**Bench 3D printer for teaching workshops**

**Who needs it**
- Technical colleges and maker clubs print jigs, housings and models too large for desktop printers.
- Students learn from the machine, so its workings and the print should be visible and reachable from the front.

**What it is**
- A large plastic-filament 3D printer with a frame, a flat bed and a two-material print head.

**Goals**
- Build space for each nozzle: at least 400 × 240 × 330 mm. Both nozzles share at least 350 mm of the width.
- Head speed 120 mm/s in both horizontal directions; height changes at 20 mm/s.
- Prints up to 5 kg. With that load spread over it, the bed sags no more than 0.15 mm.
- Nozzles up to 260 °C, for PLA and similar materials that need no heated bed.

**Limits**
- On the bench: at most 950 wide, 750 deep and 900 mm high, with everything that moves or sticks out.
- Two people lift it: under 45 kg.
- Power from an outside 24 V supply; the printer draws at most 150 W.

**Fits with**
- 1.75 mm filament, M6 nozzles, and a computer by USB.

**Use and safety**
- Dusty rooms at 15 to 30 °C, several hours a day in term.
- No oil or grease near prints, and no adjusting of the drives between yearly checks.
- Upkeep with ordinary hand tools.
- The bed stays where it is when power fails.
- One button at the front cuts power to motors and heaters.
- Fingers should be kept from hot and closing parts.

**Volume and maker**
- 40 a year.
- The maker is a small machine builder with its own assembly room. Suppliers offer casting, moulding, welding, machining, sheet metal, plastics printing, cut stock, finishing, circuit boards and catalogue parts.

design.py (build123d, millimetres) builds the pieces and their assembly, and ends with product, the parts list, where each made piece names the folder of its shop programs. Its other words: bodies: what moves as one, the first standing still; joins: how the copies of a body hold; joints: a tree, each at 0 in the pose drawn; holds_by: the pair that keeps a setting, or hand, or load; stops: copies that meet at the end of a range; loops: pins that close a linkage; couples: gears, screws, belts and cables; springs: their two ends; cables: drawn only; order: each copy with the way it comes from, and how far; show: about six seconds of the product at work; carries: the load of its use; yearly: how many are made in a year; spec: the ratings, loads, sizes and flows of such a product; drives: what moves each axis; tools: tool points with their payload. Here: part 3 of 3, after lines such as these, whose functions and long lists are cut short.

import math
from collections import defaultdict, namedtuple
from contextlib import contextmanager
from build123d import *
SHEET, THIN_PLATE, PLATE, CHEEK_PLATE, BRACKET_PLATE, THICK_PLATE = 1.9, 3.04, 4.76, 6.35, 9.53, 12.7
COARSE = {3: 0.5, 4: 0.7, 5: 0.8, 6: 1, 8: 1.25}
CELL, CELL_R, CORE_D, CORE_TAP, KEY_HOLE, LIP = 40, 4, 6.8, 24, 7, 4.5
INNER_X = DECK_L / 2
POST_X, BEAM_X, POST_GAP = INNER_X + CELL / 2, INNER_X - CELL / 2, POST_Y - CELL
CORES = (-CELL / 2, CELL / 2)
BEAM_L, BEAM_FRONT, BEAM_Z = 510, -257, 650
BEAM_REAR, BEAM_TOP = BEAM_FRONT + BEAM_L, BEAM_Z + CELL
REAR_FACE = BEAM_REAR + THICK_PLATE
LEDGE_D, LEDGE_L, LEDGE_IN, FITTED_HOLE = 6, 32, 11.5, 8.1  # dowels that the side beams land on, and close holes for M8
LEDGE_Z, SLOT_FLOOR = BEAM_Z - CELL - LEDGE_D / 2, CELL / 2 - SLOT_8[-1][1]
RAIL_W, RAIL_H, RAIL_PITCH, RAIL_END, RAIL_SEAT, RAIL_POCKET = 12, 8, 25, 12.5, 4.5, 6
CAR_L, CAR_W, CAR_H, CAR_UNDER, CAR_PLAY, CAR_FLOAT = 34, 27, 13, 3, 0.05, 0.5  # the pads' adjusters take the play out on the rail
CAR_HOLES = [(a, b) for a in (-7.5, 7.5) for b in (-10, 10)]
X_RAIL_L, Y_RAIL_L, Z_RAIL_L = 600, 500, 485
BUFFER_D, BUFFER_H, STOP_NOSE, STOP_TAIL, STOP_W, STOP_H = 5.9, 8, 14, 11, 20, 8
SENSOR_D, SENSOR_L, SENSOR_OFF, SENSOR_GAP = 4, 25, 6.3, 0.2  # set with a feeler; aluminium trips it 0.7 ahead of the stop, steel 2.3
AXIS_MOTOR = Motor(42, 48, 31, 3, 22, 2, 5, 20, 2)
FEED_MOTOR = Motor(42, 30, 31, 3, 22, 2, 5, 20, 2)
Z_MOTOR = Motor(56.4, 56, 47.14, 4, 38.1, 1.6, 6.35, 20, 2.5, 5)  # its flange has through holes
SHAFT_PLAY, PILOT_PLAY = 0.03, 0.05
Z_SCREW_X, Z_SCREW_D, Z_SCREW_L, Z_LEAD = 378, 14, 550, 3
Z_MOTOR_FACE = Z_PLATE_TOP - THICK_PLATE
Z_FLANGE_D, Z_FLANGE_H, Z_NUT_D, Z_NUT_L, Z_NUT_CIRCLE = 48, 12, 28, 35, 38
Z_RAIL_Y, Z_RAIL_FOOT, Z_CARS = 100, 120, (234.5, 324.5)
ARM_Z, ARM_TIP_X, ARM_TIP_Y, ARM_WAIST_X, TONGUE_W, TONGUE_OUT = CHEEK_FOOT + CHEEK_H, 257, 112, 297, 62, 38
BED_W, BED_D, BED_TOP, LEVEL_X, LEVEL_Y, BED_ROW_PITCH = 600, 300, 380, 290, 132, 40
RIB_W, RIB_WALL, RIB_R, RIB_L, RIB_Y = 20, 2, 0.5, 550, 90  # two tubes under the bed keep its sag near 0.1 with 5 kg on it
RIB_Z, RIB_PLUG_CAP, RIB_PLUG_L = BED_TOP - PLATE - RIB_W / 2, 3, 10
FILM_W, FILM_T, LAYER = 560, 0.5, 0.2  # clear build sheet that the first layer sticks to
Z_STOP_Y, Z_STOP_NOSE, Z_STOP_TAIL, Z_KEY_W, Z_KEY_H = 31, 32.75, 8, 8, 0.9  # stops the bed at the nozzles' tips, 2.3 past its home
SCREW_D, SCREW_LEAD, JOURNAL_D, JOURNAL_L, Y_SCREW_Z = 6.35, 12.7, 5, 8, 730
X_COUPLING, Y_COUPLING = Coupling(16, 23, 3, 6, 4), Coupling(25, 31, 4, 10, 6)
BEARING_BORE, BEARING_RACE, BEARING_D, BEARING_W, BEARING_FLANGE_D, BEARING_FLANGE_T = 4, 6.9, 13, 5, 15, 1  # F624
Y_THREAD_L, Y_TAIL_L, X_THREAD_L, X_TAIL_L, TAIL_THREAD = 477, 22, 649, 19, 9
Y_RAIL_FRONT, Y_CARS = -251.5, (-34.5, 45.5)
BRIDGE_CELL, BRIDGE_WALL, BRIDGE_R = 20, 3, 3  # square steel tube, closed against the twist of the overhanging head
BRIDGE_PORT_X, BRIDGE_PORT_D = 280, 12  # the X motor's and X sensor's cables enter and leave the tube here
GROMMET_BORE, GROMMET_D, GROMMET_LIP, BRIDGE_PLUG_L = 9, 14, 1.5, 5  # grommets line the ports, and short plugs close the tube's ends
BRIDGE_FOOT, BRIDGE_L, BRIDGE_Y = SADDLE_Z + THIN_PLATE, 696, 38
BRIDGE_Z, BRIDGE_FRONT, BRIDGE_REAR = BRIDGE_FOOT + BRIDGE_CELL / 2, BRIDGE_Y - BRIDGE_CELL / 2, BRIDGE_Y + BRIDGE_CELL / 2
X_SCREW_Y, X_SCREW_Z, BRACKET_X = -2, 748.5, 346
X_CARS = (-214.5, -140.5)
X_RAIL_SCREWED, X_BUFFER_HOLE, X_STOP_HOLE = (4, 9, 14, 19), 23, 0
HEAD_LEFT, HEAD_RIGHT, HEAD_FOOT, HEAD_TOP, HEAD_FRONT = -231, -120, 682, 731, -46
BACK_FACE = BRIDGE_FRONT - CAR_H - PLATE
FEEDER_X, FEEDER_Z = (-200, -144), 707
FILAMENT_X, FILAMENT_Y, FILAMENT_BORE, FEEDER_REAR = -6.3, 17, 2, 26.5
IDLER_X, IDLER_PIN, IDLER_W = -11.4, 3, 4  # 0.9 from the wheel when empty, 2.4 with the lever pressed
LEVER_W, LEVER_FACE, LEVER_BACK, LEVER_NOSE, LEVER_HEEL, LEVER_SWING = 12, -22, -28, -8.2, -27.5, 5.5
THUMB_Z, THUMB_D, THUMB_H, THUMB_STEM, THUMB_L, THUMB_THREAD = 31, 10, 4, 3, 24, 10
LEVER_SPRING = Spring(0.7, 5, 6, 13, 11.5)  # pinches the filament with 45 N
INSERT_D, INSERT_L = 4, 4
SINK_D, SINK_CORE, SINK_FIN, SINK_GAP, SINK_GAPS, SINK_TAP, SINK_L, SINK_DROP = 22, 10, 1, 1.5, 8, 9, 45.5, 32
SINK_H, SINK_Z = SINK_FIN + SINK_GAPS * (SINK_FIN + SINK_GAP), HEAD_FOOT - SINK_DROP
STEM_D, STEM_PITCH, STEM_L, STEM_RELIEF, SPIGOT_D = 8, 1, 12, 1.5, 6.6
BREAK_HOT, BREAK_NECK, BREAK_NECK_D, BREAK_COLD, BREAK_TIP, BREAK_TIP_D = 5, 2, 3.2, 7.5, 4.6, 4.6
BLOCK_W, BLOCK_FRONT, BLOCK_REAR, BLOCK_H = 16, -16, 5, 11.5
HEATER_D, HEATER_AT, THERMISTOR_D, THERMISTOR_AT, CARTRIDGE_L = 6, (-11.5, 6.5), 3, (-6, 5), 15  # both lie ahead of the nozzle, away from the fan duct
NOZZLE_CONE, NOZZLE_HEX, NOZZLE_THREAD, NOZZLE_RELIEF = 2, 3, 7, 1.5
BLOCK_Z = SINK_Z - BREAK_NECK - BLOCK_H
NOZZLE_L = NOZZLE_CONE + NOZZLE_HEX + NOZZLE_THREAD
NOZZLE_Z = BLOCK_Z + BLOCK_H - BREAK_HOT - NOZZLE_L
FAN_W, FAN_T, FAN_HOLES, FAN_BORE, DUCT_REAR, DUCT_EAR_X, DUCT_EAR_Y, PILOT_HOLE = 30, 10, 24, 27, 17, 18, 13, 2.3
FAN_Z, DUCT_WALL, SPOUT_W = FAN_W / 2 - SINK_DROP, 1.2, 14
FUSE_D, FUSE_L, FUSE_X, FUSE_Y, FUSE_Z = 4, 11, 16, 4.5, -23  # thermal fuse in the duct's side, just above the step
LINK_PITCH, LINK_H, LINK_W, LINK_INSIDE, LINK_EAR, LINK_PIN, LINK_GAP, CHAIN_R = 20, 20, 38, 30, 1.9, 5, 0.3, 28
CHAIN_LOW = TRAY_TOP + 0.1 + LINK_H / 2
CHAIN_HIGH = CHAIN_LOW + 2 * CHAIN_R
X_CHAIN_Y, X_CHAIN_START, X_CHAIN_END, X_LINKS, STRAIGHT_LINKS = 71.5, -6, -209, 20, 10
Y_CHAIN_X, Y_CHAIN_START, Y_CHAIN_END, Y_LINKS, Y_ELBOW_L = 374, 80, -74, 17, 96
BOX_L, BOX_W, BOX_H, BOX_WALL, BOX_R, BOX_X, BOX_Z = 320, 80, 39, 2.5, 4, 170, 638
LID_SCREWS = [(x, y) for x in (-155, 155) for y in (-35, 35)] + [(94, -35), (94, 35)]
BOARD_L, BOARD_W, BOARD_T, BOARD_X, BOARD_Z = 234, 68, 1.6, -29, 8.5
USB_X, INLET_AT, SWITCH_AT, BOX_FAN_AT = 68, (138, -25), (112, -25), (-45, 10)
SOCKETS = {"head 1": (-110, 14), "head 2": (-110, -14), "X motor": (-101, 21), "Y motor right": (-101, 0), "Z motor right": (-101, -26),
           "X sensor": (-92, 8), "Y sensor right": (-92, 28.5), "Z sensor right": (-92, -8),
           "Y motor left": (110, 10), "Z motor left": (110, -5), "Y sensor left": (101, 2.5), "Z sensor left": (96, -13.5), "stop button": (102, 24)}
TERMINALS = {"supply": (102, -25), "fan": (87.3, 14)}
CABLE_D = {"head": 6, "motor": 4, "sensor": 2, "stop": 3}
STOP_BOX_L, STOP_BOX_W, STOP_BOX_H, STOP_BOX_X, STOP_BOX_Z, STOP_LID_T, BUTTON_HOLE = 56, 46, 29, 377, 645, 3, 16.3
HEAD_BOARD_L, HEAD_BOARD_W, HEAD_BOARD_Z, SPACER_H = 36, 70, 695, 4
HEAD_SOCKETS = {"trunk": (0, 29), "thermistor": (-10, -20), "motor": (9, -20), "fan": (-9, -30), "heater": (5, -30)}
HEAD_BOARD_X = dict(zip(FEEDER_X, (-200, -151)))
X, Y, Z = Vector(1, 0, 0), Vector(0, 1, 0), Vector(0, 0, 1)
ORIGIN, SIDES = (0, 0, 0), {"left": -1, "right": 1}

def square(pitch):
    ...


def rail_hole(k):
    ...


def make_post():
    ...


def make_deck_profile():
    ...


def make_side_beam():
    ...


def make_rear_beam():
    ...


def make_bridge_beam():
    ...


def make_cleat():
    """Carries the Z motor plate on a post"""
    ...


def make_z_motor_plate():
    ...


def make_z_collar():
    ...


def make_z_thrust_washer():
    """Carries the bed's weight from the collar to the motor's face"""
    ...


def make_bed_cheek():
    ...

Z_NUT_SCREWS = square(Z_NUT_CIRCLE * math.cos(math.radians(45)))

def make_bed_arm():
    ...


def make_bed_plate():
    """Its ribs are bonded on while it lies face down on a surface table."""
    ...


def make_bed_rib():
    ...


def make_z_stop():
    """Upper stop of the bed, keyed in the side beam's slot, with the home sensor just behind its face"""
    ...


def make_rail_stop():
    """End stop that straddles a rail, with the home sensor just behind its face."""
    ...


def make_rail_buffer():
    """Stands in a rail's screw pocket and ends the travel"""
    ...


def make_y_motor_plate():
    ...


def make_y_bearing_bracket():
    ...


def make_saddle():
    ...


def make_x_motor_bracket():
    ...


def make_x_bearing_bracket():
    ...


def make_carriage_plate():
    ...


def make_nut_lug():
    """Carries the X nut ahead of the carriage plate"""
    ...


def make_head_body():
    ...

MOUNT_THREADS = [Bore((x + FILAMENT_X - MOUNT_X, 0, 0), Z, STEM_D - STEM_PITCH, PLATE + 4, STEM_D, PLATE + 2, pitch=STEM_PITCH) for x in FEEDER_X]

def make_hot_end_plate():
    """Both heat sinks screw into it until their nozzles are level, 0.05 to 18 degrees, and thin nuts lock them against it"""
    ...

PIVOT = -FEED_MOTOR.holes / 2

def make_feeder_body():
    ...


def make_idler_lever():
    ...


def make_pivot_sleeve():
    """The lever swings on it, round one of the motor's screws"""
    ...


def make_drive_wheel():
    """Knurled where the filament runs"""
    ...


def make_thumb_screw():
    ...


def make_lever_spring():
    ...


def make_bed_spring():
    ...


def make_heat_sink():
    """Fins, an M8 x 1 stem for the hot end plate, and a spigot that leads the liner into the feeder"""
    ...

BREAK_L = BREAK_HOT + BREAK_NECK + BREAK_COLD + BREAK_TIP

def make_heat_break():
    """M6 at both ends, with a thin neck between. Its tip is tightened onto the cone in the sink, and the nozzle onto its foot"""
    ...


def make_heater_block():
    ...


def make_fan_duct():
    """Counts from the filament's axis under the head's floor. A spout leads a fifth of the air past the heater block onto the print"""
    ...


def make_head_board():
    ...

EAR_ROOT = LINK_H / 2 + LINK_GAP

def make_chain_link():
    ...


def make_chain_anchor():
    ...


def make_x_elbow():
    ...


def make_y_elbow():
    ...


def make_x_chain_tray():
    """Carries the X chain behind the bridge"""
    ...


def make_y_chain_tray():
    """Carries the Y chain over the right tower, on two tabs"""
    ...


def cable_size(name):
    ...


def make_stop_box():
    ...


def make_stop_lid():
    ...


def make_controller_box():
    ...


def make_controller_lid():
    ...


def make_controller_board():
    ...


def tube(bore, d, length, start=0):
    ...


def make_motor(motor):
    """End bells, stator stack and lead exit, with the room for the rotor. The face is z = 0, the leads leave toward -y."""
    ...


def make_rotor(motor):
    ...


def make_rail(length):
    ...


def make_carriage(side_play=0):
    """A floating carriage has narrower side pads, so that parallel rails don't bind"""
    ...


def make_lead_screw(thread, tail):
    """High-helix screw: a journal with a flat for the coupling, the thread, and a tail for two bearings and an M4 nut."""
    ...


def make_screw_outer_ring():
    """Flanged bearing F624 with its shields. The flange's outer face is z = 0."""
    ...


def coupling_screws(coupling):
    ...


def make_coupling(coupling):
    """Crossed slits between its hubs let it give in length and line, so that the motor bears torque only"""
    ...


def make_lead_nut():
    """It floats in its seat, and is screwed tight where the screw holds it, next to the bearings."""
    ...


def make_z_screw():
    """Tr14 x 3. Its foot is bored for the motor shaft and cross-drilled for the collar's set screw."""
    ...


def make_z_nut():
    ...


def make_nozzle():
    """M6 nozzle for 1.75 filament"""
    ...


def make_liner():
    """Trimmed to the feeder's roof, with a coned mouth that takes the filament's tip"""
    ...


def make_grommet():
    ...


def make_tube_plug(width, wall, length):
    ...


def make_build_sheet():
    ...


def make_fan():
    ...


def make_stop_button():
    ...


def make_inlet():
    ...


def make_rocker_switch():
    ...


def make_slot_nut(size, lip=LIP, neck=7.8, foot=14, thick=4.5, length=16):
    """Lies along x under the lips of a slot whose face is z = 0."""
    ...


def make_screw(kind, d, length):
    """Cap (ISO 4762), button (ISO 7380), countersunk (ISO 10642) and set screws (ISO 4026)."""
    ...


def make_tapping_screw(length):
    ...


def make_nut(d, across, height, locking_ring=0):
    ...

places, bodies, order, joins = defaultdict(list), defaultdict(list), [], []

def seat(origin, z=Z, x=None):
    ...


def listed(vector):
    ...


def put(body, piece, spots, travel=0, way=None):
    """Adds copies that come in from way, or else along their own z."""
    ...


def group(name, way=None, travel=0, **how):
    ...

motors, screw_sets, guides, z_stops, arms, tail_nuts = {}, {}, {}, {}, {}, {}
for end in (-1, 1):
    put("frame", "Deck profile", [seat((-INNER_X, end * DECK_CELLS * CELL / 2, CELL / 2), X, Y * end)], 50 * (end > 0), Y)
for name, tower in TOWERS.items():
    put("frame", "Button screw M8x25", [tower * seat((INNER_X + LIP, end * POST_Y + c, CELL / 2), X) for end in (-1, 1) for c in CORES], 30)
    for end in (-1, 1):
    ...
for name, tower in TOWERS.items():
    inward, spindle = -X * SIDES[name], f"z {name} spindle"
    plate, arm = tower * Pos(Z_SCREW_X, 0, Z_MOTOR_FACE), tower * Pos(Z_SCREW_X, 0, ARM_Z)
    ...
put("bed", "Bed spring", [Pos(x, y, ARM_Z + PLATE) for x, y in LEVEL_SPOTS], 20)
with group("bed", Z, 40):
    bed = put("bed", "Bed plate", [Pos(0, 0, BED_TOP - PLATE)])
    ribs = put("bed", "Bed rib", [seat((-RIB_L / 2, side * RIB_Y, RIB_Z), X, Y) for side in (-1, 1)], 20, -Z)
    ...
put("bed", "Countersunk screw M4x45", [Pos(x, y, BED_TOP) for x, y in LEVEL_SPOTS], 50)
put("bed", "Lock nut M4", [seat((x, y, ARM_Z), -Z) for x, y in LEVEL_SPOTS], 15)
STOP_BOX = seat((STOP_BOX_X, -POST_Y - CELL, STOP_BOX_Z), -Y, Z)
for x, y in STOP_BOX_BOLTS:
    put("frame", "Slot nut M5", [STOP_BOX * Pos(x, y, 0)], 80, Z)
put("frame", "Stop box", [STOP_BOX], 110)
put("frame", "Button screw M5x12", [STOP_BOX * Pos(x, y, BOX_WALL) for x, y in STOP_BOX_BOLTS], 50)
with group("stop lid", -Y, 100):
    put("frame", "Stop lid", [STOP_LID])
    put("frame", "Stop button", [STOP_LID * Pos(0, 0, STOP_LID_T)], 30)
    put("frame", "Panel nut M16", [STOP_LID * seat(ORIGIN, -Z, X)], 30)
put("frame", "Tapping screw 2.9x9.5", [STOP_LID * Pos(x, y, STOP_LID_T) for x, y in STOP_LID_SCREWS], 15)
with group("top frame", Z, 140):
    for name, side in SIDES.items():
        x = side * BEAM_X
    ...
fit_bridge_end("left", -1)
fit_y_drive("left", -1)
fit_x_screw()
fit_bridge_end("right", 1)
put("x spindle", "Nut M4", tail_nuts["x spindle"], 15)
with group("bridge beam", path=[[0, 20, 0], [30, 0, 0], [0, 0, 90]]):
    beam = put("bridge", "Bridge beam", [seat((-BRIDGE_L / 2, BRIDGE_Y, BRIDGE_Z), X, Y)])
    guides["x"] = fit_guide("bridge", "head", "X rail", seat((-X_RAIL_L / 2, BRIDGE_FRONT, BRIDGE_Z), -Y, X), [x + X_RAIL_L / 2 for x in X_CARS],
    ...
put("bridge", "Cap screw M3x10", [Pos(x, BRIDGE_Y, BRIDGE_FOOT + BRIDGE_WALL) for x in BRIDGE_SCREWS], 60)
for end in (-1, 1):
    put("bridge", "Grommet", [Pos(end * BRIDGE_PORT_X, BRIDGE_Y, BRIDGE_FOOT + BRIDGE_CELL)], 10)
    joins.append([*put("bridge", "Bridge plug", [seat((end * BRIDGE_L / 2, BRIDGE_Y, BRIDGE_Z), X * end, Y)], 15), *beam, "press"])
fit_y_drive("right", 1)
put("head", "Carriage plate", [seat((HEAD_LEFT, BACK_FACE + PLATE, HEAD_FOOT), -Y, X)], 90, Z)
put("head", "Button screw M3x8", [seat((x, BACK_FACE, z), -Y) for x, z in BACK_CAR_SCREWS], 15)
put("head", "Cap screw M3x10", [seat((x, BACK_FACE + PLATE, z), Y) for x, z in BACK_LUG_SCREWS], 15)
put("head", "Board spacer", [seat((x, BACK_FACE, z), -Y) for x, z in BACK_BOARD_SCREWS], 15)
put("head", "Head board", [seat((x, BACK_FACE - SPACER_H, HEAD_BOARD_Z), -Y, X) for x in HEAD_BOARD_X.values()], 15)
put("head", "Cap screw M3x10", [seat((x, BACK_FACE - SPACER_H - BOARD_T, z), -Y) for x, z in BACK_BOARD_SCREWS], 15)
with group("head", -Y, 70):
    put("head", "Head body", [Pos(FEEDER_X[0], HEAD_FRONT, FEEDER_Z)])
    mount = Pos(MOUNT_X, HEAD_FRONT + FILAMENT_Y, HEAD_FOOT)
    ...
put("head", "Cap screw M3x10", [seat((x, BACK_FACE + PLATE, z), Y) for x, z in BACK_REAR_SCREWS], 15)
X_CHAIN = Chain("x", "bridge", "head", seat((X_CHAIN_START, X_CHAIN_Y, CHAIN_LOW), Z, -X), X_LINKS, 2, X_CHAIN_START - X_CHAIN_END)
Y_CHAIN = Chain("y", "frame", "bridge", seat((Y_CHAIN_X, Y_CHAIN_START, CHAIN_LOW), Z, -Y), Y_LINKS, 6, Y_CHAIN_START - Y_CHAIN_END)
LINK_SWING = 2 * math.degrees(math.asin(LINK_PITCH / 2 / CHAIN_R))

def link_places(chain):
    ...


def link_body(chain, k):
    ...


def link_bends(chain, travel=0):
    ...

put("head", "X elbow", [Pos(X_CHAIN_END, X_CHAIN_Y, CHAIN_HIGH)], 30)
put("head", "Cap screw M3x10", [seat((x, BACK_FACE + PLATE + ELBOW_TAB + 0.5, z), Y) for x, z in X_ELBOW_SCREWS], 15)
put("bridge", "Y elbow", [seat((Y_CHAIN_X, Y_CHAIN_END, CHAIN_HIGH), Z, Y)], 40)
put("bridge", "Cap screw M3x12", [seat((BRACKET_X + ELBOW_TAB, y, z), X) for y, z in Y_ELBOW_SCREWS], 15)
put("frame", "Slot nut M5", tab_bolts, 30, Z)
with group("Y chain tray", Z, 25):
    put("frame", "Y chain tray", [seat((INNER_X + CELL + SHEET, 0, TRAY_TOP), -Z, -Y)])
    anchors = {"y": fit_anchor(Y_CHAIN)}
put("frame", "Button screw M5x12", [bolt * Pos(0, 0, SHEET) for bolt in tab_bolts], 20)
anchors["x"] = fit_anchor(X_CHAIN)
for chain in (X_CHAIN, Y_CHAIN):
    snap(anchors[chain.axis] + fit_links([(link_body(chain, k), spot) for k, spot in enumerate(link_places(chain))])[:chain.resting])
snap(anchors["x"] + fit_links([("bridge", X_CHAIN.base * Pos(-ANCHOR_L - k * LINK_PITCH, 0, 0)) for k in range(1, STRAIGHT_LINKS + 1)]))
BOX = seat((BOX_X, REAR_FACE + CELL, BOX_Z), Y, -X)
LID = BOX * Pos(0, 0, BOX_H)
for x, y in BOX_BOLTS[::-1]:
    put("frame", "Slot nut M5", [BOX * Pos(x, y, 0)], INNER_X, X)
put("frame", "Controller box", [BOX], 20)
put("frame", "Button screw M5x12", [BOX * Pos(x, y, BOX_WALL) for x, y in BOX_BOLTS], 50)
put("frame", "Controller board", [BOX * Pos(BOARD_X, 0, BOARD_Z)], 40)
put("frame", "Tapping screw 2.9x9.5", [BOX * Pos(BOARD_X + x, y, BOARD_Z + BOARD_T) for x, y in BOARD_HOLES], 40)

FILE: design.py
with group("lid", Y, 40):
    lid = put("frame", "Controller lid", [LID])
    put("frame", "Power inlet", [LID * Pos(*INLET_AT, SHEET)], 30)
    put("frame", "Panel nut M12", [LID * seat((*INLET_AT, 0), -Z, X)], 30)
    joins.append([*put("frame", "Power switch", [LID * Pos(*SWITCH_AT, SHEET)], 30), *lid, "snap"])
    put("frame", "Fan", [LID * Pos(*BOX_FAN_AT, -FAN_T)], 20, -Y)
    put("frame", "Cap screw M3x16", [LID * Pos(*BOX_FAN_AT, SHEET) * Pos(a, b) for a, b in square(FAN_HOLES)], 20)
    put("frame", "Nut M3", [LID * Pos(*BOX_FAN_AT, -FAN_T) * seat((a, b, 0), -Z) for a, b in square(FAN_HOLES)], 10)
put("frame", "Tapping screw 2.9x9.5", [LID * Pos(x, y, SHEET) for x, y in LID_SCREWS], 15)


# Cable runs

PLUG_H, PIN_PITCH, CLAMP_PITCH = 6, 2, 5
MOTOR_WIRES, FAN_WIRES = ["red rubber", "blue rubber", "green rubber", "black rubber"], ["red rubber", "black rubber"]
LANES = {"head 1": -6, "head 2": 0.2, "X motor": 5.4, "X sensor": 8.6}


def run(body, d, corners):
    """Points and directions along straights that are joined by bends of up to four diameters' radius."""
    spots = [Vector(p) for p in corners]
    legs = [b - a for a, b in zip(spots, spots[1:])]
    turns = [0, *(math.tan(math.radians(a.get_angle(b)) / 2) for a, b in zip(legs, legs[1:])), 0]
    room = [leg.length / max(a + b, 1e-6) for leg, a, b in zip(legs, turns, turns[1:])]
    backs = [0, *(turn * min(4 * d, a, b) for turn, a, b in zip(turns[1:], room, room[1:])), 0]
    through = []
    for start, leg, a, b in zip(spots, legs, backs, backs[1:]):
        way = leg.normalized()
        through += [[body, listed(start + way * s), listed(way)] for s in ([a, leg.length - b] if leg.length - a - b > 0.5 else [a])]
    return through


def through_chain(chain, lane):
    spots = [spot * Pos(LINK_PITCH / 2, lane, 0) for spot in link_places(chain)]
    return [[link_body(chain, k), listed(spot.position), listed(-Plane(spot).x_dir)] for k, spot in enumerate(spots)][::-1]


def to_socket(name):
    """From above the socket, level with the cable's notch, down to its plug."""
    (x, y), high = SOCKETS[name], BOX_H - cable_size(name) / 2
    return [tuple((BOX * Pos(p)).position) for p in ((BOARD_X + x, y, high), (BOARD_X + x, y, BOARD_Z + BOARD_T + PLUG_H))]


def from_bridge(name, corners):
    """Along the bridge, through the Y elbow and the Y chain, to the controller."""
    d, lane, (entry, plug) = cable_size(name), LANES[name], to_socket(name)
    window, channel, x = Y_CHAIN_X - 77 + lane, Y_CHAIN_END + EAR_ROOT + LINK_W / 2 + lane, Y_CHAIN_X + lane
    return [*run("bridge", d, [*corners, (window, 10, CHAIN_HIGH), (window, channel, CHAIN_HIGH), (x, channel, CHAIN_HIGH), (x, Y_CHAIN_END, CHAIN_HIGH)]),
            *through_chain(Y_CHAIN, lane),
            *run("frame", d, [(x, Y_CHAIN_START, CHAIN_LOW), (x, 186, CHAIN_LOW), (x, 200, entry[2]), (x, *entry[1:]), entry, plug])]


def head_plug(x, kind):
    out = -BOARD_T - PLUG_H if kind == "trunk" else PLUG_H
    return HEAD_BOARD_X[x] + HEAD_SOCKETS[kind][0], BACK_FACE - SPACER_H + out, HEAD_BOARD_Z + HEAD_SOCKETS[kind][1]


def head_cable(n, x):
    name, plug = f"head {n}", head_plug(x, "trunk")
    d, lane, rise = cable_size(name), LANES[name], X_SCREW_Y - 14
    channel, y = X_CHAIN_END + EAR_ROOT + LINK_W / 2 + lane, X_CHAIN_Y + lane
    return [*run("head", d, [plug, (x, rise, 738), (channel, rise, CHAIN_HIGH), (channel, y, CHAIN_HIGH), (X_CHAIN_END, y, CHAIN_HIGH)]),
            *through_chain(X_CHAIN, -lane), *from_bridge(name, [(X_CHAIN_START, y, CHAIN_LOW), (308 + lane, y, CHAIN_LOW)])]


def wires(d, finishes, corners, row=X):
    """Single wires side by side along one way, fanned out to the pins of their plug."""
    spots = [Vector(p) for p in corners]
    out, bundle = (spots[1] - spots[0]).normalized(), []
    for k, finish in enumerate(finishes):
        lane = k - (len(finishes) - 1) / 2
        shift = Vector(1, 1, -1) * (0.75 * d * lane)
        bundle.append((d, finish, [spots[0] + shift - out * shift.dot(out), *[p + shift for p in spots[1:-1]], spots[-1] + row * (PIN_PITCH * lane)]))
    return bundle


def head_leads(x):
    """Motor, heater, thermistor and fan of one feeder, under the head board and into their plugs from behind."""
    def plugged(kind, loop):
        px, py, pz = head_plug(x, kind)
        return [(px, py + loop, under), (px, py + loop, pz), (px, py, pz)]

    under, fan = HEAD_BOARD_Z - HEAD_BOARD_W / 2 - 6, HEAD_FOOT + FAN_Z
    line, face, motor = HEAD_FRONT + FILAMENT_Y, x + FILAMENT_X + BLOCK_W / 2, HEAD_FRONT - FEED_MOTOR.length + 4
    (hy, hz), (ty, tz) = ((line + y, BLOCK_Z + z) for y, z in (HEATER_AT, THERMISTOR_AT))
    # One of the heater's two leads runs through the thermal fuse on the duct
    (d, finish, way), plain = wires(1.2, ["red PTFE plastic"] * 2, [(face, hy, hz), (x + 14, hy, hz), (x + 14, -10, hz), *plugged("heater", 8)])
    fx, fz = x + FILAMENT_X + FUSE_X, HEAD_FOOT + FUSE_Z
    fused = [(d, finish, [*way[:2], (fx, line - 2, fz), (fx, line + FUSE_Y, fz)]),
             (d, finish, [(fx, line + FUSE_Y + FUSE_L, fz), (fx, 0, fz), *way[3:]])]
    return [*wires(1, MOTOR_WIRES, [(x, motor, FEEDER_Z - FEED_MOTOR.side / 2 - 2), (x, motor, 665), (x + 18, motor, 665), (x + 18, 0, under), *plugged("motor", 13)]),
            plain, *fused,
            *wires(0.8, ["white PTFE plastic"] * 2, [(face, ty, tz), (x + 11, ty, tz), (x + 11, -10, tz), *plugged("thermistor", 13)]),
            *wires(1, FAN_WIRES, [(x + FILAMENT_X + FAN_W / 2, -5, fan), (x + 13, -5, fan), (x + 13, -1, under), *plugged("fan", 8)])]


def sensor_tail(n):
    return tuple((places["Home sensor"][n - 1] * Pos(0, 0, SENSOR_L)).position)


def bridge_leads():
    """X motor and X sensor, along the floor of the bridge beam between its two ports."""
    def inside(y, high, kind):
        floor = BRIDGE_FOOT + BRIDGE_WALL + CABLE_D[kind] / 2
        return [(side * BRIDGE_PORT_X, y, z) for side, z in ((-1, high), (-1, floor), (1, floor), (1, high))]

    motor, (sx, sy, sz) = -BRACKET_X - AXIS_MOTOR.length + 4, sensor_tail(5)
    a, b = BRIDGE_Y - 1, BRIDGE_Y + 2.05
    return {"X motor": [(motor, X_SCREW_Y + AXIS_MOTOR.side / 2 + 2, X_SCREW_Z), (motor, a, X_SCREW_Z), (-BEAM_X, a, 739), *inside(a, 739, "motor"), (301, a, 745)],
            "X sensor": [(sx, sy, sz), (sx - 8, sy, sz), (sx - 8, sy, 735), (sx - 8, b, 735), *inside(b, 735, "sensor"), (304.5, b, 743)]}


def frame_leads(name, side):
    """Y and Z motors and sensors of one side: up the rear post's slot, along the lips of the side beam's lower slot, and round the rear beam."""
    x, beam_slot, under = side * BEAM_X, BEAM_Z - CELL + LIP + 2.1, BEAM_Z - CELL - 6
    motor_y, motor_z = BEAM_FRONT - PLATE - AXIS_MOTOR.length + 4, Z_MOTOR_FACE - Z_MOTOR.length + 4
    post_face, drop = side * POST_X + CELL / 2, side * (Z_STOP_Y + STOP_W / 2 + 4)
    (zx, zy, zz), y_tail = sensor_tail(2 + side), sensor_tail(3 + side)
    gland = AXIS_MOTOR.side / 2 + 2
    if side < 0:
        leaves = [(x + gland, motor_y, Y_SCREW_Z), (x + 37, motor_y, Y_SCREW_Z)]
    else:
        leaves = [(x, motor_y, Y_SCREW_Z + gland), (x, motor_y, Y_SCREW_Z + 37), (x + 25, BEAM_FRONT + 12, Y_SCREW_Z + 28)]
    ways = {
        "Y motor": [*leaves, (x + 24, -240, 690), (x + 24, -235, under), (x - side, -180, under - 2),
                    (x - side, -150, beam_slot), (x - side * 6.5, -120, beam_slot), (x - side * 6.5, 185, beam_slot), (x - side, 215, beam_slot), (x - side, 245, under)],
        "Z motor": [(side * Z_SCREW_X, Z_MOTOR.side / 2 + 2, motor_z), (side * Z_SCREW_X, 40, motor_z), (post_face + 4, 72, motor_z), (post_face + 4, 140, motor_z),
                    (post_face - 8, 140, 90), (post_face - 8, 140, 555), (post_face + 4, 140, 580), (post_face + 4, 165, under)],
        "Z sensor": [(zx, zy, zz), (zx, zy, BEAM_Z), (zx, drop, BEAM_Z), (zx, drop, under), (x + side * 2.5, drop, under), (x + side * 2.5, drop + 30, beam_slot),
                     (x + side * 6, drop + 50, beam_slot - 1), (x + side * 6, 195, beam_slot - 1), (x + side * 2.5, 215, beam_slot), (x + side * 2.5, 245, under)],
        "Y sensor": [y_tail, (y_tail[0], 275, y_tail[2]), (y_tail[0], 295, BEAM_TOP + 2)],
    }
    leads = {}
    for kind, corners in ways.items():
        entry, plug = to_socket(f"{kind} {name}")
        last = corners[-1]
        if side < 0:
            behind = [(last[0], 322, last[2]), (-270, 322, entry[2]), (-200, REAR_FACE + CELL + 2.5, entry[2]), (-70, REAR_FACE + CELL + 2.5, entry[2]), (-15, *entry[1:])]
        else:
            behind = [(last[0], last[1] + 12, last[2]), (395, 305, last[2]), (395, *entry[1:])]
        leads[f"{kind} {name}"] = [*corners, *behind, entry, plug]
    return leads


def stop_lead():
    """Two cores from the stop button, along the floor of the side beam's and the rear beam's lower slots."""
    (entry, plug), high = to_socket("stop button"), STOP_BOX_H - CABLE_D["stop"] / 2
    slot, under, rear = BEAM_Z + CORES[0] - SLOT_FLOOR - 1.7, BEAM_Z - CELL - 6, REAR_FACE + CELL / 2
    inside = [(0, -7.5, 11), (0, -17, 11), (-15, -12, high - 4), (-17, 0, high), (under - STOP_BOX_Z, 0, high)]
    return [*[tuple((STOP_BOX * Pos(p)).position) for p in inside], (BEAM_X + 6, -165, under), (BEAM_X, -120, under), (BEAM_X, -85, slot), (BEAM_X, 145, slot),
            (BEAM_X, 180, under), (300, rear, under), (260, rear, slot), (20, rear, slot), (-20, rear, under), (-40, 325, under), (-40, *entry[1:]), entry, plug]


def box_leads():
    """Inlet, switch and fan to the board."""
    top, face = BOX_H + SHEET, BOARD_Z + BOARD_T
    (ix, iy), (wx, wy), (fx, fy), low = INLET_AT, SWITCH_AT, BOX_FAN_AT, face + 4

    def clamp(name, pole):
        x, y = BOARD_X + TERMINALS[name][0], TERMINALS[name][1] + pole * CLAMP_PITCH / 2
        return [(x + 15, y, low), (x + 5, y, low)]

    fan = BOARD_X + TERMINALS["fan"][0], TERMINALS["fan"][1]
    ways = [(2, "red rubber", [(ix - 2, iy, top - 14), (ix - 2, iy, low), (wx + 3, wy, low), (wx + 3, wy, top - 17.1)]),
            (2, "red rubber", [(wx - 3, wy, top - 17.1), (wx - 3, wy, low), *clamp("supply", -1)]),
            (2, "black rubber", [(ix + 2, iy, top - 14), (ix + 2, iy, 8), (wx - 10, wy + 5, 8), *clamp("supply", 1)]),
            *wires(1, FAN_WIRES, [(fx + FAN_W / 2, fy + 4, BOX_H - 4), (*fan, BOX_H - 4), (*fan, face + PLUG_H)], Y)]
    return [(d, finish, [tuple((BOX * Pos(p)).position) for p in corners]) for d, finish, corners in ways]


def cable(d, through, finish="black rubber"):
    return {"d": d, "finish": finish, "through": through}

# Motion

X_RANGE = [rail_hole(X_STOP_HOLE) - X_RAIL_L / 2 + STOP_NOSE - (X_CARS[0] - CAR_L / 2), rail_hole(X_BUFFER_HOLE) - X_RAIL_L / 2 - BUFFER_D / 2 - (X_CARS[1] + CAR_L / 2)]
Y_RANGE = [Y_RAIL_FRONT + rail_hole(3) + BUFFER_D / 2 - (Y_CARS[0] - CAR_L / 2), Y_RAIL_FRONT + rail_hole(19) - STOP_NOSE - (Y_CARS[1] + CAR_L / 2)]
Z_RANGE = [Z_RAIL_FOOT + rail_hole(0) + BUFFER_D / 2 - (Z_CARS[0] - CAR_L / 2), BEAM_Z + CORES[0] - Z_STOP_NOSE - (ARM_Z + PLATE)]
FIRST_LAYER = NOZZLE_Z - LAYER - BED_TOP - FILM_T


def hinge(name, on, at, axis, **more):
    return {"name": name, "type": "hinge", "on": on, "moves": name, "at": listed(at), "axis": listed(axis), **more}


def chain_hinges(chain):
    bends, spots = link_bends(chain), link_places(chain)
    return [hinge(name, link_body(chain, k - 1), spots[k].position, -Plane(chain.base).y_dir, limp=True, range=[-bend, LINK_SWING - bend])
            for k, (name, bend) in enumerate(bends.items(), chain.resting)]


def chain_loop(chain):
    pin = link_places(chain)[-1] * Pos(LINK_PITCH, 0, 0)
    return {"between": [link_body(chain, chain.links - 1), chain.moving], "at": listed(pin.position), "axis": listed(Plane(chain.base).y_dir)}


def screw_couple(spindle, axis, key, lead):
    return {"follows": spindle, "drive": axis, "ratio": -360 / lead, "between": screw_sets[key], "unit": True}


def print_job(poses, stride=4.5):
    names, rest, moves = ("x", "y", "z", "feed 1", "feed 2"), {**link_bends(X_CHAIN), **link_bends(Y_CHAIN)}, []
    for (_, *start), (seconds, *end) in zip([(0,) * 6, *poses], poses):
        count = max(1, math.ceil(max(abs(b - a) for a, b in zip(start[:2], end)) / stride))
        for k in range(1, count + 1):
            pose = {name: a + (b - a) * k / count for name, a, b in zip(names, start, end)}
            bends = {**link_bends(X_CHAIN, pose["x"]), **link_bends(Y_CHAIN, pose["y"])}
            pose.update({name: bend - rest[name] for name, bend in bends.items()})
            moves.append({"move": {name: round(value, 3) for name, value in pose.items()}, "seconds": seconds / count, "steady": True})
    return moves


# Bill of materials

def thread(d, pitch, start, end, male=False):
    return {"male": male, "d": d, "pitch": pitch, "from": listed(start), "to": listed(end)}


def made(name, material, finish, **more):
    return {name: {"folder": name.lower().replace(" ", "_"), "material": material, "finish": finish, **more}}


def unit(name, bought, material, finish, grams, threads=()):
    return {name: {"bought": bought, "material": material, "finish": finish, "grams": grams, **({"threads": threads} if threads else {})}}


def stepper(kind, motor, bought, finish, grams):
    holes = [thread(motor.thread, COARSE[motor.thread], (x, y, 0), (x, y, -motor.thread - 2)) for x, y in square(motor.holes) if not motor.flange]
    return {**unit(f"{kind} motor", bought, "steel", finish, grams[0], holes), **unit(f"{kind} rotor", bought, "steel", "steel", grams[1])}


def slot_nut(name, slot, d, pitch, deep, grams):
    return unit(name, f"T-slot nut with spring ball, slot {slot}, M{d}", "steel", "zinc steel", grams, [thread(d, pitch, (0, 0, -1), (0, 0, -deep))])


def slit_coupling(name, coupling, finish, grams):
    holes = [thread(coupling.screw, COARSE[coupling.screw], (JOURNAL_D / 2, 0, z), (coupling.d / 2, 0, z)) for z in coupling_screws(coupling)]
    return unit(name, f"slit shaft coupling {coupling.d} x {coupling.length}, bores 5 and 5", "aluminium", finish, grams, holes)


def fast_screw(name, length, grams):
    tail = thread(BEARING_BORE, COARSE[BEARING_BORE], (0, 0, length - TAIL_THREAD), (0, 0, length), True)
    return unit(name, FAST_SCREW, "stainless steel", "stainless steel", grams, [tail])


EXTRUDED, MACHINED, BENT, ACETAL = "aluminium 6063-T6", "aluminium 6061-T6", "aluminium 5052-H32", "acetal (POM)"
GUIDE = "miniature linear guide size 12, rail with adjustable polymer sliding carriages"
CAR_THREADS = [thread(3, 0.5, (a, b, CAR_H), (a, b, CAR_H - 5)) for a, b in CAR_HOLES]
FAST_SCREW = "high-helix lead screw set 6.35 x 12.7, ends and polymer flange nut made to order"
SLOW_SCREW = "trapezoidal lead screw set Tr14 x 3, end and polymer flange nut made to order"
SCREW_BEARING = "flanged ball bearing F624ZZ, 4 x 13 x 5"
STANDARDS = {"Cap": "ISO4762", "Button": "ISO7380", "Countersunk": "ISO10642", "Set": "ISO4026", "Tapping": "TAPPING"}


def standard_screw(kind, _, size):
    dark = kind in ("Cap", "Set") and size.startswith("M3")
    return {"bought": f"{STANDARDS[kind]} {size}", "finish": "blackened steel" if dark else "zinc steel"}


def placed(name, piece):
    return [spot * piece for spot in places[name]]


if __name__ == "__main__":
    assembly = Compound(children=[
        *placed("Deck profile", make_deck_profile()),  # Deck profile
        *placed("Post", make_post()),  # Post
        *placed("Side beam", make_side_beam()),  # Side beam
        *placed("Rear beam", make_rear_beam()),  # Rear beam
        *placed("Bridge beam", make_bridge_beam()),  # Bridge beam
        *placed("Cleat", make_cleat()),  # Cleat
        *placed("Z motor plate", make_z_motor_plate()),  # Z motor plate
        *placed("Z collar", make_z_collar()),  # Z collar
        *placed("Z thrust washer", make_z_thrust_washer()),  # Z thrust washer
        *placed("Bed cheek", make_bed_cheek()),  # Bed cheek
        *placed("Bed arm", make_bed_arm()),  # Bed arm
        *placed("Bed plate", make_bed_plate()),  # Bed plate
        *placed("Bed rib", make_bed_rib()),  # Bed rib
        *placed("Bed spring", make_bed_spring()),  # Bed spring
        *placed("Z stop", make_z_stop()),  # Z stop
        *placed("Rail stop", make_rail_stop()),  # Rail stop
        *placed("Rail buffer", make_rail_buffer()),  # Rail buffer
        *placed("Y motor plate", make_y_motor_plate()),  # Y motor plate
        *placed("Y bearing bracket", make_y_bearing_bracket()),  # Y bearing bracket
        *placed("Saddle", make_saddle()),  # Saddle
        *placed("X motor bracket", make_x_motor_bracket()),  # X motor bracket
        *placed("X bearing bracket", make_x_bearing_bracket()),  # X bearing bracket
        *placed("Carriage plate", make_carriage_plate()),  # Carriage plate
        *placed("Nut lug", make_nut_lug()),  # Nut lug
        *placed("Head body", make_head_body()),  # Head body
        *placed("Hot end plate", make_hot_end_plate()),  # Hot end plate
        *placed("Feeder body", make_feeder_body()),  # Feeder body
        *placed("Idler lever", make_idler_lever()),  # Idler lever
        *placed("Pivot sleeve", make_pivot_sleeve()),  # Pivot sleeve
        *placed("Drive wheel", make_drive_wheel()),  # Drive wheel
        *placed("Thumb screw", make_thumb_screw()),  # Thumb screw
        *placed("Lever spring", make_lever_spring()),  # Lever spring
        *placed("Heat sink", make_heat_sink()),  # Heat sink
        *placed("Heat break", make_heat_break()),  # Heat break
        *placed("Heater block", make_heater_block()),  # Heater block
        *placed("Fan duct", make_fan_duct()),  # Fan duct
        *placed("Head board", make_head_board()),  # Head board
        *placed("Chain anchor", make_chain_anchor()),  # Chain anchor
        *placed("X elbow", make_x_elbow()),  # X elbow
        *placed("Y elbow", make_y_elbow()),  # Y elbow
        *placed("X chain tray", make_x_chain_tray()),  # X chain tray
        *placed("Y chain tray", make_y_chain_tray()),  # Y chain tray
        *placed("Controller box", make_controller_box()),  # Controller box
        *placed("Controller lid", make_controller_lid()),  # Controller lid
        *placed("Controller board", make_controller_board()),  # Controller board
        *placed("Stop box", make_stop_box()),  # Stop box
        *placed("Stop lid", make_stop_lid()),  # Stop lid
        *placed("Axis motor", make_motor(AXIS_MOTOR)),  # Axis motor
        *placed("Axis rotor", make_rotor(AXIS_MOTOR)),  # Axis rotor
        *placed("Feed motor", make_motor(FEED_MOTOR)),  # Feed motor
        *placed("Feed rotor", make_rotor(FEED_MOTOR)),  # Feed rotor
        *placed("Z motor", make_motor(Z_MOTOR)),  # Z motor
        *placed("Z rotor", make_rotor(Z_MOTOR)),  # Z rotor
        *placed("X rail", make_rail(X_RAIL_L)),  # X rail
        *placed("Y rail", make_rail(Y_RAIL_L)),  # Y rail
        *placed("Z rail", make_rail(Z_RAIL_L)),  # Z rail
        *placed("Carriage", make_carriage()),  # Carriage
        *placed("Floating carriage", make_carriage(CAR_FLOAT)),  # Floating carriage
        *placed("X screw", make_lead_screw(X_THREAD_L, X_TAIL_L)),  # X screw
        *placed("Y screw", make_lead_screw(Y_THREAD_L, Y_TAIL_L)),  # Y screw
        *placed("Lead nut", make_lead_nut()),  # Lead nut
        *placed("X coupling", make_coupling(X_COUPLING)),  # X coupling
        *placed("Y coupling", make_coupling(Y_COUPLING)),  # Y coupling
        *placed("Screw inner ring", tube(BEARING_BORE, BEARING_RACE, BEARING_W)),  # Screw inner ring
        *placed("Screw outer ring", make_screw_outer_ring()),  # Screw outer ring
        *placed("Z screw", make_z_screw()),  # Z screw
        *placed("Z nut", make_z_nut()),  # Z nut
        *placed("Chain link", make_chain_link()),  # Chain link
        *placed("Home sensor", tube(0, SENSOR_D, SENSOR_L)),  # Home sensor
        *placed("Heater", tube(0, HEATER_D - SHAFT_PLAY, CARTRIDGE_L)),  # Heater
        *placed("Thermistor", tube(0, THERMISTOR_D - SHAFT_PLAY, CARTRIDGE_L)),  # Thermistor
        *placed("Thermal fuse", tube(0, FUSE_D, FUSE_L)),  # Thermal fuse
        *placed("Liner", make_liner()),  # Liner
        *placed("Nozzle", make_nozzle()),  # Nozzle
        *placed("Build sheet", make_build_sheet()),  # Build sheet
        *placed("Rib plug", make_tube_plug(RIB_W, RIB_WALL, RIB_PLUG_L)),  # Rib plug
        *placed("Bridge plug", make_tube_plug(BRIDGE_CELL, BRIDGE_WALL, BRIDGE_PLUG_L)),  # Bridge plug
        *placed("Grommet", make_grommet()),  # Grommet
        *placed("Fan", make_fan()),  # Fan
        *placed("Board spacer", tube(3.2, 6, SPACER_H)),  # Board spacer
        *placed("Stop button", make_stop_button()),  # Stop button
        *placed("Power inlet", make_inlet()),  # Power inlet
        *placed("Power switch", make_rocker_switch()),  # Power switch
        *placed("Panel nut M16", make_nut(16, 19, 3)),  # Panel nut M16
        *placed("Panel nut M12", make_nut(12, 15, 3)),  # Panel nut M12
        *placed("Slot nut M3", make_slot_nut(3)),  # Slot nut M3
        *placed("Slot nut M5", make_slot_nut(5)),  # Slot nut M5
        *placed("Slot nut M8", make_slot_nut(8)),  # Slot nut M8
        *placed("Idler inner ring", tube(IDLER_PIN, 5.2, IDLER_W)),  # Idler inner ring
        *placed("Idler outer ring", tube(5.25, 10, IDLER_W)),  # Idler outer ring
        *placed("Idler pin", tube(0, IDLER_PIN, LEVER_W)),  # Idler pin
        *placed("Ledge pin", tube(0, LEDGE_D, LEDGE_L)),  # Ledge pin
        *placed("Insert M3", tube(3, INSERT_D, INSERT_L, -INSERT_L)),  # Insert M3
        *placed("Nut M3", make_nut(3, 5.5, 2.4, 1.6)),  # Nut M3
        *placed("Nut M4", make_nut(4, 7, 3.2, 1.8)),  # Nut M4
        *placed("Lock nut M4", make_nut(4, 7, 2)),  # Lock nut M4
        *placed("Lock nut M8", make_nut(8, 13, 4)),  # Lock nut M8
        *placed("Button screw M3x6", make_screw("button", 3, 6)),  # Button screw M3x6
        *placed("Button screw M3x8", make_screw("button", 3, 8)),  # Button screw M3x8
        *placed("Button screw M4x16", make_screw("button", 4, 16)),  # Button screw M4x16
        *placed("Button screw M5x12", make_screw("button", 5, 12)),  # Button screw M5x12
        *placed("Button screw M8x16", make_screw("button", 8, 16)),  # Button screw M8x16
        *placed("Button screw M8x25", make_screw("button", 8, 25)),  # Button screw M8x25
        *placed("Button screw M8x35", make_screw("button", 8, 35)),  # Button screw M8x35
        *placed("Cap screw M3x10", make_screw("cap", 3, 10)),  # Cap screw M3x10
        *placed("Cap screw M3x12", make_screw("cap", 3, 12)),  # Cap screw M3x12
        *placed("Cap screw M3x16", make_screw("cap", 3, 16)),  # Cap screw M3x16
        *placed("Cap screw M3x18", make_screw("cap", 3, 18)),  # Cap screw M3x18
        *placed("Cap screw M3x20", make_screw("cap", 3, 20)),  # Cap screw M3x20
        *placed("Cap screw M3x30", make_screw("cap", 3, 30)),  # Cap screw M3x30
        *placed("Cap screw M4x12", make_screw("cap", 4, 12)),  # Cap screw M4x12
        *placed("Cap screw M5x16", make_screw("cap", 5, 16)),  # Cap screw M5x16
        *placed("Countersunk screw M3x6", make_screw("countersunk", 3, 6)),  # Countersunk screw M3x6
        *placed("Countersunk screw M3x8", make_screw("countersunk", 3, 8)),  # Countersunk screw M3x8
        *placed("Countersunk screw M3x10", make_screw("countersunk", 3, 10)),  # Countersunk screw M3x10
        *placed("Countersunk screw M3x12", make_screw("countersunk", 3, 12)),  # Countersunk screw M3x12
        *placed("Countersunk screw M4x10", make_screw("countersunk", 4, 10)),  # Countersunk screw M4x10
        *placed("Countersunk screw M4x45", make_screw("countersunk", 4, 45)),  # Countersunk screw M4x45
        *placed("Set screw M3x3", make_screw("set", 3, 3)),  # Set screw M3x3
        *placed("Set screw M3x6", make_screw("set", 3, 6)),  # Set screw M3x6
        *placed("Set screw M4x10", make_screw("set", 4, 10)),  # Set screw M4x10
        *placed("Set screw M4x16", make_screw("set", 4, 16)),  # Set screw M4x16
        *placed("Tapping screw 2.9x9.5", make_tapping_screw(9.5)),  # Tapping screw 2.9x9.5
        *placed("Tapping screw 2.9x13", make_tapping_screw(13)),  # Tapping screw 2.9x13
        *placed("Tapping screw 2.9x16", make_tapping_screw(16)),  # Tapping screw 2.9x16
    ])

product = {
    "name": "Cartesian gantry 3D printer",
    "yearly": 40,
    "pieces": {
        **made("Deck profile", EXTRUDED, "aluminium"),
        **made("Post", EXTRUDED, "aluminium"),
        **made("Side beam", EXTRUDED, "aluminium"),
        **made("Rear beam", EXTRUDED, "aluminium"),
        **made("Bridge beam", "mild steel S235", "black paint"),
        **made("Cleat", EXTRUDED, "aluminium"),
        **made("Z motor plate", MACHINED, "aluminium"),
        **made("Z collar", MACHINED, "black anodised"),
        **made("Z thrust washer", ACETAL, "white plastic"),
        **made("Bed cheek", MACHINED, "aluminium"),
        **made("Bed arm", MACHINED, "aluminium"),
        **made("Bed plate", "aluminium tooling plate", "aluminium"),  # cast and milled flat as sold
        **made("Bed rib", EXTRUDED, "aluminium"),
        **made("Bed spring", "spring steel", "steel"),
        **made("Z stop", MACHINED, "aluminium"),
        **made("Rail stop", "PA12", "grey plastic"),
        **made("Rail buffer", ACETAL, "black plastic"),
        **made("Y motor plate", MACHINED, "aluminium"),
        **made("Y bearing bracket", MACHINED, "aluminium"),
        **made("Saddle", MACHINED, "aluminium"),
        **made("X motor bracket", MACHINED, "aluminium"),
        **made("X bearing bracket", MACHINED, "aluminium"),
        **made("Carriage plate", MACHINED, "white paint"),
        **made("Nut lug", MACHINED, "aluminium"),
        **made("Head body", "PA12", "white plastic"),
        **made("Hot end plate", MACHINED, "aluminium", threads=[thread(STEM_D, STEM_PITCH, hole.at, Vector(hole.at) + Z * PLATE) for hole in MOUNT_THREADS]),
        **made("Feeder body", "PA12", "black plastic"),
        **made("Idler lever", "PA12", "black plastic"),
        **made("Pivot sleeve", "brass C360", "brass"),
        **made("Drive wheel", "stainless steel 420", "stainless steel"),
        **made("Thumb screw", "free-cutting steel 11SMnPb30", "blackened steel"),
        **made("Lever spring", "spring steel", "steel"),
        **made("Heat sink", MACHINED, "aluminium",
               threads=[thread(6, 1, ORIGIN, (0, 0, SINK_TAP)), thread(STEM_D, STEM_PITCH, (0, 0, SINK_H + STEM_RELIEF), (0, 0, SINK_H + STEM_L), True)]),
        **made("Heat break", "stainless steel 303", "stainless steel",
               threads=[thread(6, 1, ORIGIN, (0, 0, BREAK_HOT), True), thread(6, 1, (0, 0, BREAK_HOT + BREAK_NECK), (0, 0, BREAK_L - BREAK_TIP), True)]),
        **made("Heater block", MACHINED, "aluminium", threads=[thread(6, 1, ORIGIN, (0, 0, BLOCK_H))]),
        **made("Fan duct", "PA12", "black plastic"),
        **made("Head board", "FR4", "black plastic"),
        **made("Chain anchor", "PA12", "grey plastic"),
        **made("X elbow", "PA12", "black plastic"),
        **made("Y elbow", "PA12", "black plastic"),
        **made("X chain tray", BENT, "aluminium"),
        **made("Y chain tray", BENT, "aluminium"),
        **made("Controller box", "PA12", "grey plastic"),
        **made("Controller lid", BENT, "aluminium"),
        **made("Controller board", "FR4", "green plastic"),
        **made("Stop box", "PA12", "grey plastic"),
        **made("Stop lid", "PA12", "yellow plastic"),
        **stepper("Axis", AXIS_MOTOR, "NEMA 17 stepper motor 42 x 48, 1.5 A, 0.45 N m", "black paint", (290, 70)),
        **stepper("Feed", FEED_MOTOR, "NEMA 17 stepper motor 42 x 30, 1 A, 0.25 N m", "light grey paint", (160, 40)),
        **stepper("Z", Z_MOTOR, "NEMA 23 stepper motor 56 x 56, 1.5 A, 1.1 N m", "black paint", (540, 160)),
        **unit("X rail", GUIDE, "aluminium", "dark grey paint", 138),
        **unit("Y rail", GUIDE, "aluminium", "dark grey paint", 115),
        **unit("Z rail", GUIDE, "aluminium", "dark grey paint", 112),
        **unit("Carriage", GUIDE, "aluminium", "aluminium", 20, CAR_THREADS),
        **unit("Floating carriage", GUIDE, "aluminium", "aluminium", 20, CAR_THREADS),
        **fast_screw("X screw", X_THREAD_L + X_TAIL_L, 130),
        **fast_screw("Y screw", Y_THREAD_L + Y_TAIL_L, 97),
        **unit("Lead nut", FAST_SCREW, ACETAL, "black plastic", 3),
        **slit_coupling("X coupling", X_COUPLING, "black anodised", 9),
        **slit_coupling("Y coupling", Y_COUPLING, "aluminium", 30),
        **unit("Screw inner ring", SCREW_BEARING, "steel", "steel", 1),
        **unit("Screw outer ring", SCREW_BEARING, "steel", "steel", 2.5),
        **unit("Z screw", SLOW_SCREW, "stainless steel", "steel", 510),
        **unit("Z nut", SLOW_SCREW, ACETAL, "#4a0c0c plastic", 42, [thread(4, 0.7, (x, y, 0), (x, y, Z_FLANGE_H)) for x, y in Z_NUT_SCREWS]),
        **unit("Chain link", "cable chain 15 x 30, pitch 20, radius 28", "PA6", "black plastic", 5),
        **unit("Home sensor", "inductive proximity sensor 4 x 25, range 2.5 mm, 24 V, NPN", "stainless steel", "stainless steel", 3),
        **unit("Heater", "cartridge heater 6 x 15, 24 V 40 W", "stainless steel", "stainless steel", 3),
        **unit("Thermistor", "thermistor cartridge 3 x 15, NTC 100k", "brass", "brass", 1),
        **unit("Thermal fuse", "thermal fuse 4 x 11 with axial leads, for 24 V 2 A", "brass", "nickel", 0.6),  # its setting comes from the duct's test
        **unit("Liner", "PTFE tube 4 x 2", "PTFE", "white plastic", 0.7),
        **unit("Nozzle", "printer nozzle M6, 0.4 for 1.75 filament", "brass", "brass", 2.5,
               [thread(6, 1, (0, 0, NOZZLE_L - NOZZLE_THREAD + NOZZLE_RELIEF), (0, 0, NOZZLE_L), True)]),
        **unit("Build sheet", "self-adhesive polycarbonate build sheet 560 x 300 x 0.5", "PC", "clear", 100),
        **unit("Rib plug", "ribbed plug for square tube 20 x 20", "LDPE", "grey plastic", 2),
        **unit("Bridge plug", "short ribbed plug for square tube 20 x 20 x 3", "LDPE", "black plastic", 1.5),
        **unit("Grommet", "slit rubber grommet, bore 9, for a 12 hole in a 3 wall", "rubber", "black rubber", 0.5),
        **unit("Fan", "fan 30 x 30 x 10, 24 V 1 W", "PBT", "black plastic", 8),
        **unit("Board spacer", "nylon spacer 6 x 3.2 x 4", "PA6", "white plastic", 0.1),
        **unit("Stop button", "latching emergency stop button 16 mm, 24 V 1 A", "PA6", "red plastic", 18, [thread(16, 1, ORIGIN, (0, 0, -12), True)]),
        **unit("Power inlet", "M12 T-coded panel power socket, 24 V 12 A", "brass", "nickel", 16, [thread(12, 1, ORIGIN, (0, 0, -10), True)]),
        **unit("Panel nut M16", "panel nut M16 x 1", "brass", "nickel", 3, [thread(16, 1, ORIGIN, (0, 0, 3))]),
        **unit("Panel nut M12", "panel nut M12 x 1", "brass", "nickel", 2, [thread(12, 1, ORIGIN, (0, 0, 3))]),
        **slot_nut("Slot nut M3", 8, 3, 0.5, 9, 10),
        **slot_nut("Slot nut M5", 8, 5, 0.8, 9, 10),
        **slot_nut("Slot nut M8", 8, 8, 1.25, 9, 8),
        "Power switch": {"bought": "SWITCH rocker"},
        "Idler inner ring": {"bought": "BEARING 623"},
        "Idler outer ring": {"bought": "BEARING 623"},
        "Idler pin": {"bought": "ISO2338 3x12"},
        "Ledge pin": {"bought": "ISO2338 6x32"},
        "Insert M3": {"bought": "INSERT M3x4"},
        "Lock nut M4": {"bought": "ISO4035 M4"},
        "Lock nut M8": {"bought": "ISO4035 M8x1"},
        "Nut M3": {"bought": "ISO10511 M3"},
        "Nut M4": {"bought": "ISO10511 M4"},
        **{name: standard_screw(*name.split()) for name in places if name.split()[0] in STANDARDS},
    },
    "bodies": dict(bodies),
    "joins": joins,
    "joints": [
        {"name": "y", "type": "slide", "on": "frame", "moves": "bridge", "at": [BEAM_X, Y_CARS[1], BEAM_TOP + RAIL_H / 2], "axis": [0, 1, 0], "range": Y_RANGE},
        {"name": "x", "type": "slide", "on": "bridge", "moves": "head", "at": [X_CARS[0], BRIDGE_FRONT - RAIL_H / 2, BRIDGE_Z], "axis": [1, 0, 0], "range": X_RANGE},
        {"name": "z", "type": "slide", "on": "frame", "moves": "bed", "at": [INNER_X - RAIL_H / 2, Z_RAIL_Y, Z_CARS[1]], "axis": [0, 0, 1], "range": Z_RANGE,
         "holds_by": screw_sets["z", "right"]},  # the trapezoidal thread locks itself
        hinge("x spindle", "bridge", (-BRACKET_X, X_SCREW_Y, X_SCREW_Z), X),
        *[hinge(f"y {name} spindle", "frame", (side * BEAM_X, BEAM_FRONT - PLATE, Y_SCREW_Z), Y) for name, side in SIDES.items()],
        *[hinge(f"z {name} spindle", "frame", (side * Z_SCREW_X, 0, Z_MOTOR_FACE), Z) for name, side in SIDES.items()],
        *[hinge(f"feed {n}", "head", (x, HEAD_FRONT, FEEDER_Z), -Y) for n, x in enumerate(FEEDER_X, 1)],
        *[hinge(f"lever {n}", "head", (x + PIVOT, HEAD_FRONT + FILAMENT_Y, FEEDER_Z + PIVOT), -Y, range=[0, LEVER_SWING]) for n, x in enumerate(FEEDER_X, 1)],
        *[hinge(f"idler {n}", f"lever {n}", (x + IDLER_X, HEAD_FRONT + FILAMENT_Y, FEEDER_Z), Y) for n, x in enumerate(FEEDER_X, 1)],
        *chain_hinges(X_CHAIN),
        *chain_hinges(Y_CHAIN),
    ],
    "loops": [chain_loop(X_CHAIN), chain_loop(Y_CHAIN)],
    "stops": [
        {"joint": "x", "at": X_RANGE[0], "between": [guides["x"][0][0], guides["x"][1][1]]},
        {"joint": "x", "at": X_RANGE[1], "between": [guides["x"][0][1], guides["x"][1][0]]},
        *[{"joint": "y", "at": at, "between": [car, end]} for at, car, end in zip(Y_RANGE, *guides["y", "right"])],
        {"joint": "z", "at": Z_RANGE[0], "between": [guides["z", "right"][0][0], *guides["z", "right"][1]]},
        {"joint": "z", "at": Z_RANGE[1], "between": arms["right"] + z_stops["right"]},
        *[{"joint": f"lever {n}", "at": 0, "between": [f"Idler lever-{n}", f"Feeder body-{n}"]} for n in (1, 2)],
        *[{"joint": f"lever {n}", "at": LEVER_SWING, "between": [f"Idler lever-{n}", "Head body-1"]} for n in (1, 2)],
    ],
    "couples": [
        screw_couple("x spindle", "x", "x", SCREW_LEAD),
        *[screw_couple(f"y {name} spindle", "y", ("y", name), SCREW_LEAD) for name in SIDES],
        *[screw_couple(f"z {name} spindle", "z", ("z", name), Z_LEAD) for name in SIDES],
    ],
    "springs": [{"copy": f"Lever spring-{n}", "from": ["head", [x + LEVER_BACK - LEVER_SPRING.fitted, HEAD_FRONT + FILAMENT_Y, FEEDER_Z + THUMB_Z]],
                 "to": [f"lever {n}", [x + LEVER_BACK, HEAD_FRONT + FILAMENT_Y, FEEDER_Z + THUMB_Z]]} for n, x in enumerate(FEEDER_X, 1)],
    # Thrust = 2 pi x torque x efficiency / lead, with the friction of nut and thrust bearing.
    # X and Y: 0.25 N m at speed, 0.45 holding, 41%. Z: 0.45 and 1.1 N m, 13.5%.
    # Y and Z each have two motors in step: the right one is named, and the rating is that of the pair
    "drives": [
        {"joint": "x", "by": motors["x"], "rated": 50, "peak": 90, "speed": 120},
        {"joint": "y", "by": motors["y", "right"], "rated": 100, "peak": 180, "speed": 120},
        {"joint": "z", "by": motors["z", "right"], "rated": 250, "peak": 620, "speed": 20},
        *[{"joint": f"feed {n}", "by": motors["feed", n], "rated": 0.18, "peak": 0.25, "speed": 360} for n in (1, 2)],
    ],
    "tools": [
        *[{"on": f"Nozzle-{n}", "at": [x + FILAMENT_X, HEAD_FRONT + FILAMENT_Y, NOZZLE_Z], "payload_kg": 0} for n, x in enumerate(FEEDER_X, 1)],
        {"on": "Bed plate-1", "at": [0, 0, BED_TOP], "payload_kg": 5},
    ],
    # Rails
    #   +24V  outside supply, 9 A, through inlet, rocker switch and a 7.5 A fuse: 5 V converter; fans and home sensors behind a 0.5 A fuse
    #   VMOT  +24V behind the 16 A relay K1, 5.9 A: seven stepper drivers, and both heaters behind a 2.5 A fuse each.
    #         The relay's coil, 17 mA, lies in series with the latching stop button and with switch Q3, which opens on overheat or a watchdog reset
    #   +5V   converter on the controller board, 0.5 A: the microcontroller module
    #   +3V3  regulator on +5V, 0.1 A: drivers' logic inputs, sensors' and thermistors' pull-ups, and the ADC's reference
    # Loads
    #   feed motors 1 A, heaters 1.7 A, thermistors, hot end fans: drivers A1 and A2, switches Q1 and Q2, ADC inputs, +24V;
    #       own leads to the feeder's head board, one of the heater's through the thermal fuse on its duct, then a ten-core cable for each feeder through the X and Y chains
    #   X motor 1.5 A, X sensor: driver A3, an input; four-core and three-core cables through the Y chain
    #   Y and Z motors 1.5 A, their four sensors: drivers A4 to A7, inputs; fixed cables in the profiles' slots
    #   stop button: the relay's coil and an input; a two-core cable in the profiles' slots
    #   controller fan: leads inside the box
    "cables": [
        *[cable(CABLE_D["head"], head_cable(n, x)) for n, x in enumerate(FEEDER_X, 1)],
        *[cable(d, run("head", d, corners), finish) for x in FEEDER_X for d, finish, corners in head_leads(x)],
        *[cable(cable_size(name), from_bridge(name, corners)) for name, corners in bridge_leads().items()],
        *[cable(cable_size(name), run("frame", cable_size(name), corners)) for side in SIDES.items() for name, corners in frame_leads(*side).items()],
        cable(CABLE_D["stop"], run("frame", CABLE_D["stop"], stop_lead())),
        *[cable(d, run("frame", d, corners), finish) for d, finish, corners in box_leads()],
    ],
    "order": order,
    "show": print_job([(2, 90, -60, FIRST_LAYER, 0, 0), (1.7, 290, -60, FIRST_LAYER, 78, 0), (1.3, 290, 90, FIRST_LAYER, 136, 0), (0.5, 234, 90, FIRST_LAYER, 126, 0),
                       (1.7, 34, 90, FIRST_LAYER, 126, 78), (1.3, 34, -60, FIRST_LAYER, 126, 136), (1.5, 0, 0, 0, 126, 126)]),
    "carries": [{"on": ["Bed plate-1"], "newtons": 50}],
    "spec": {
        "size": [832, 669, 780],
        "grams": 38300,
        "volts": 24,
        "watts": 150,
        "hot": {"Heater-1": 260, "Heater-2": 260},
    },
}
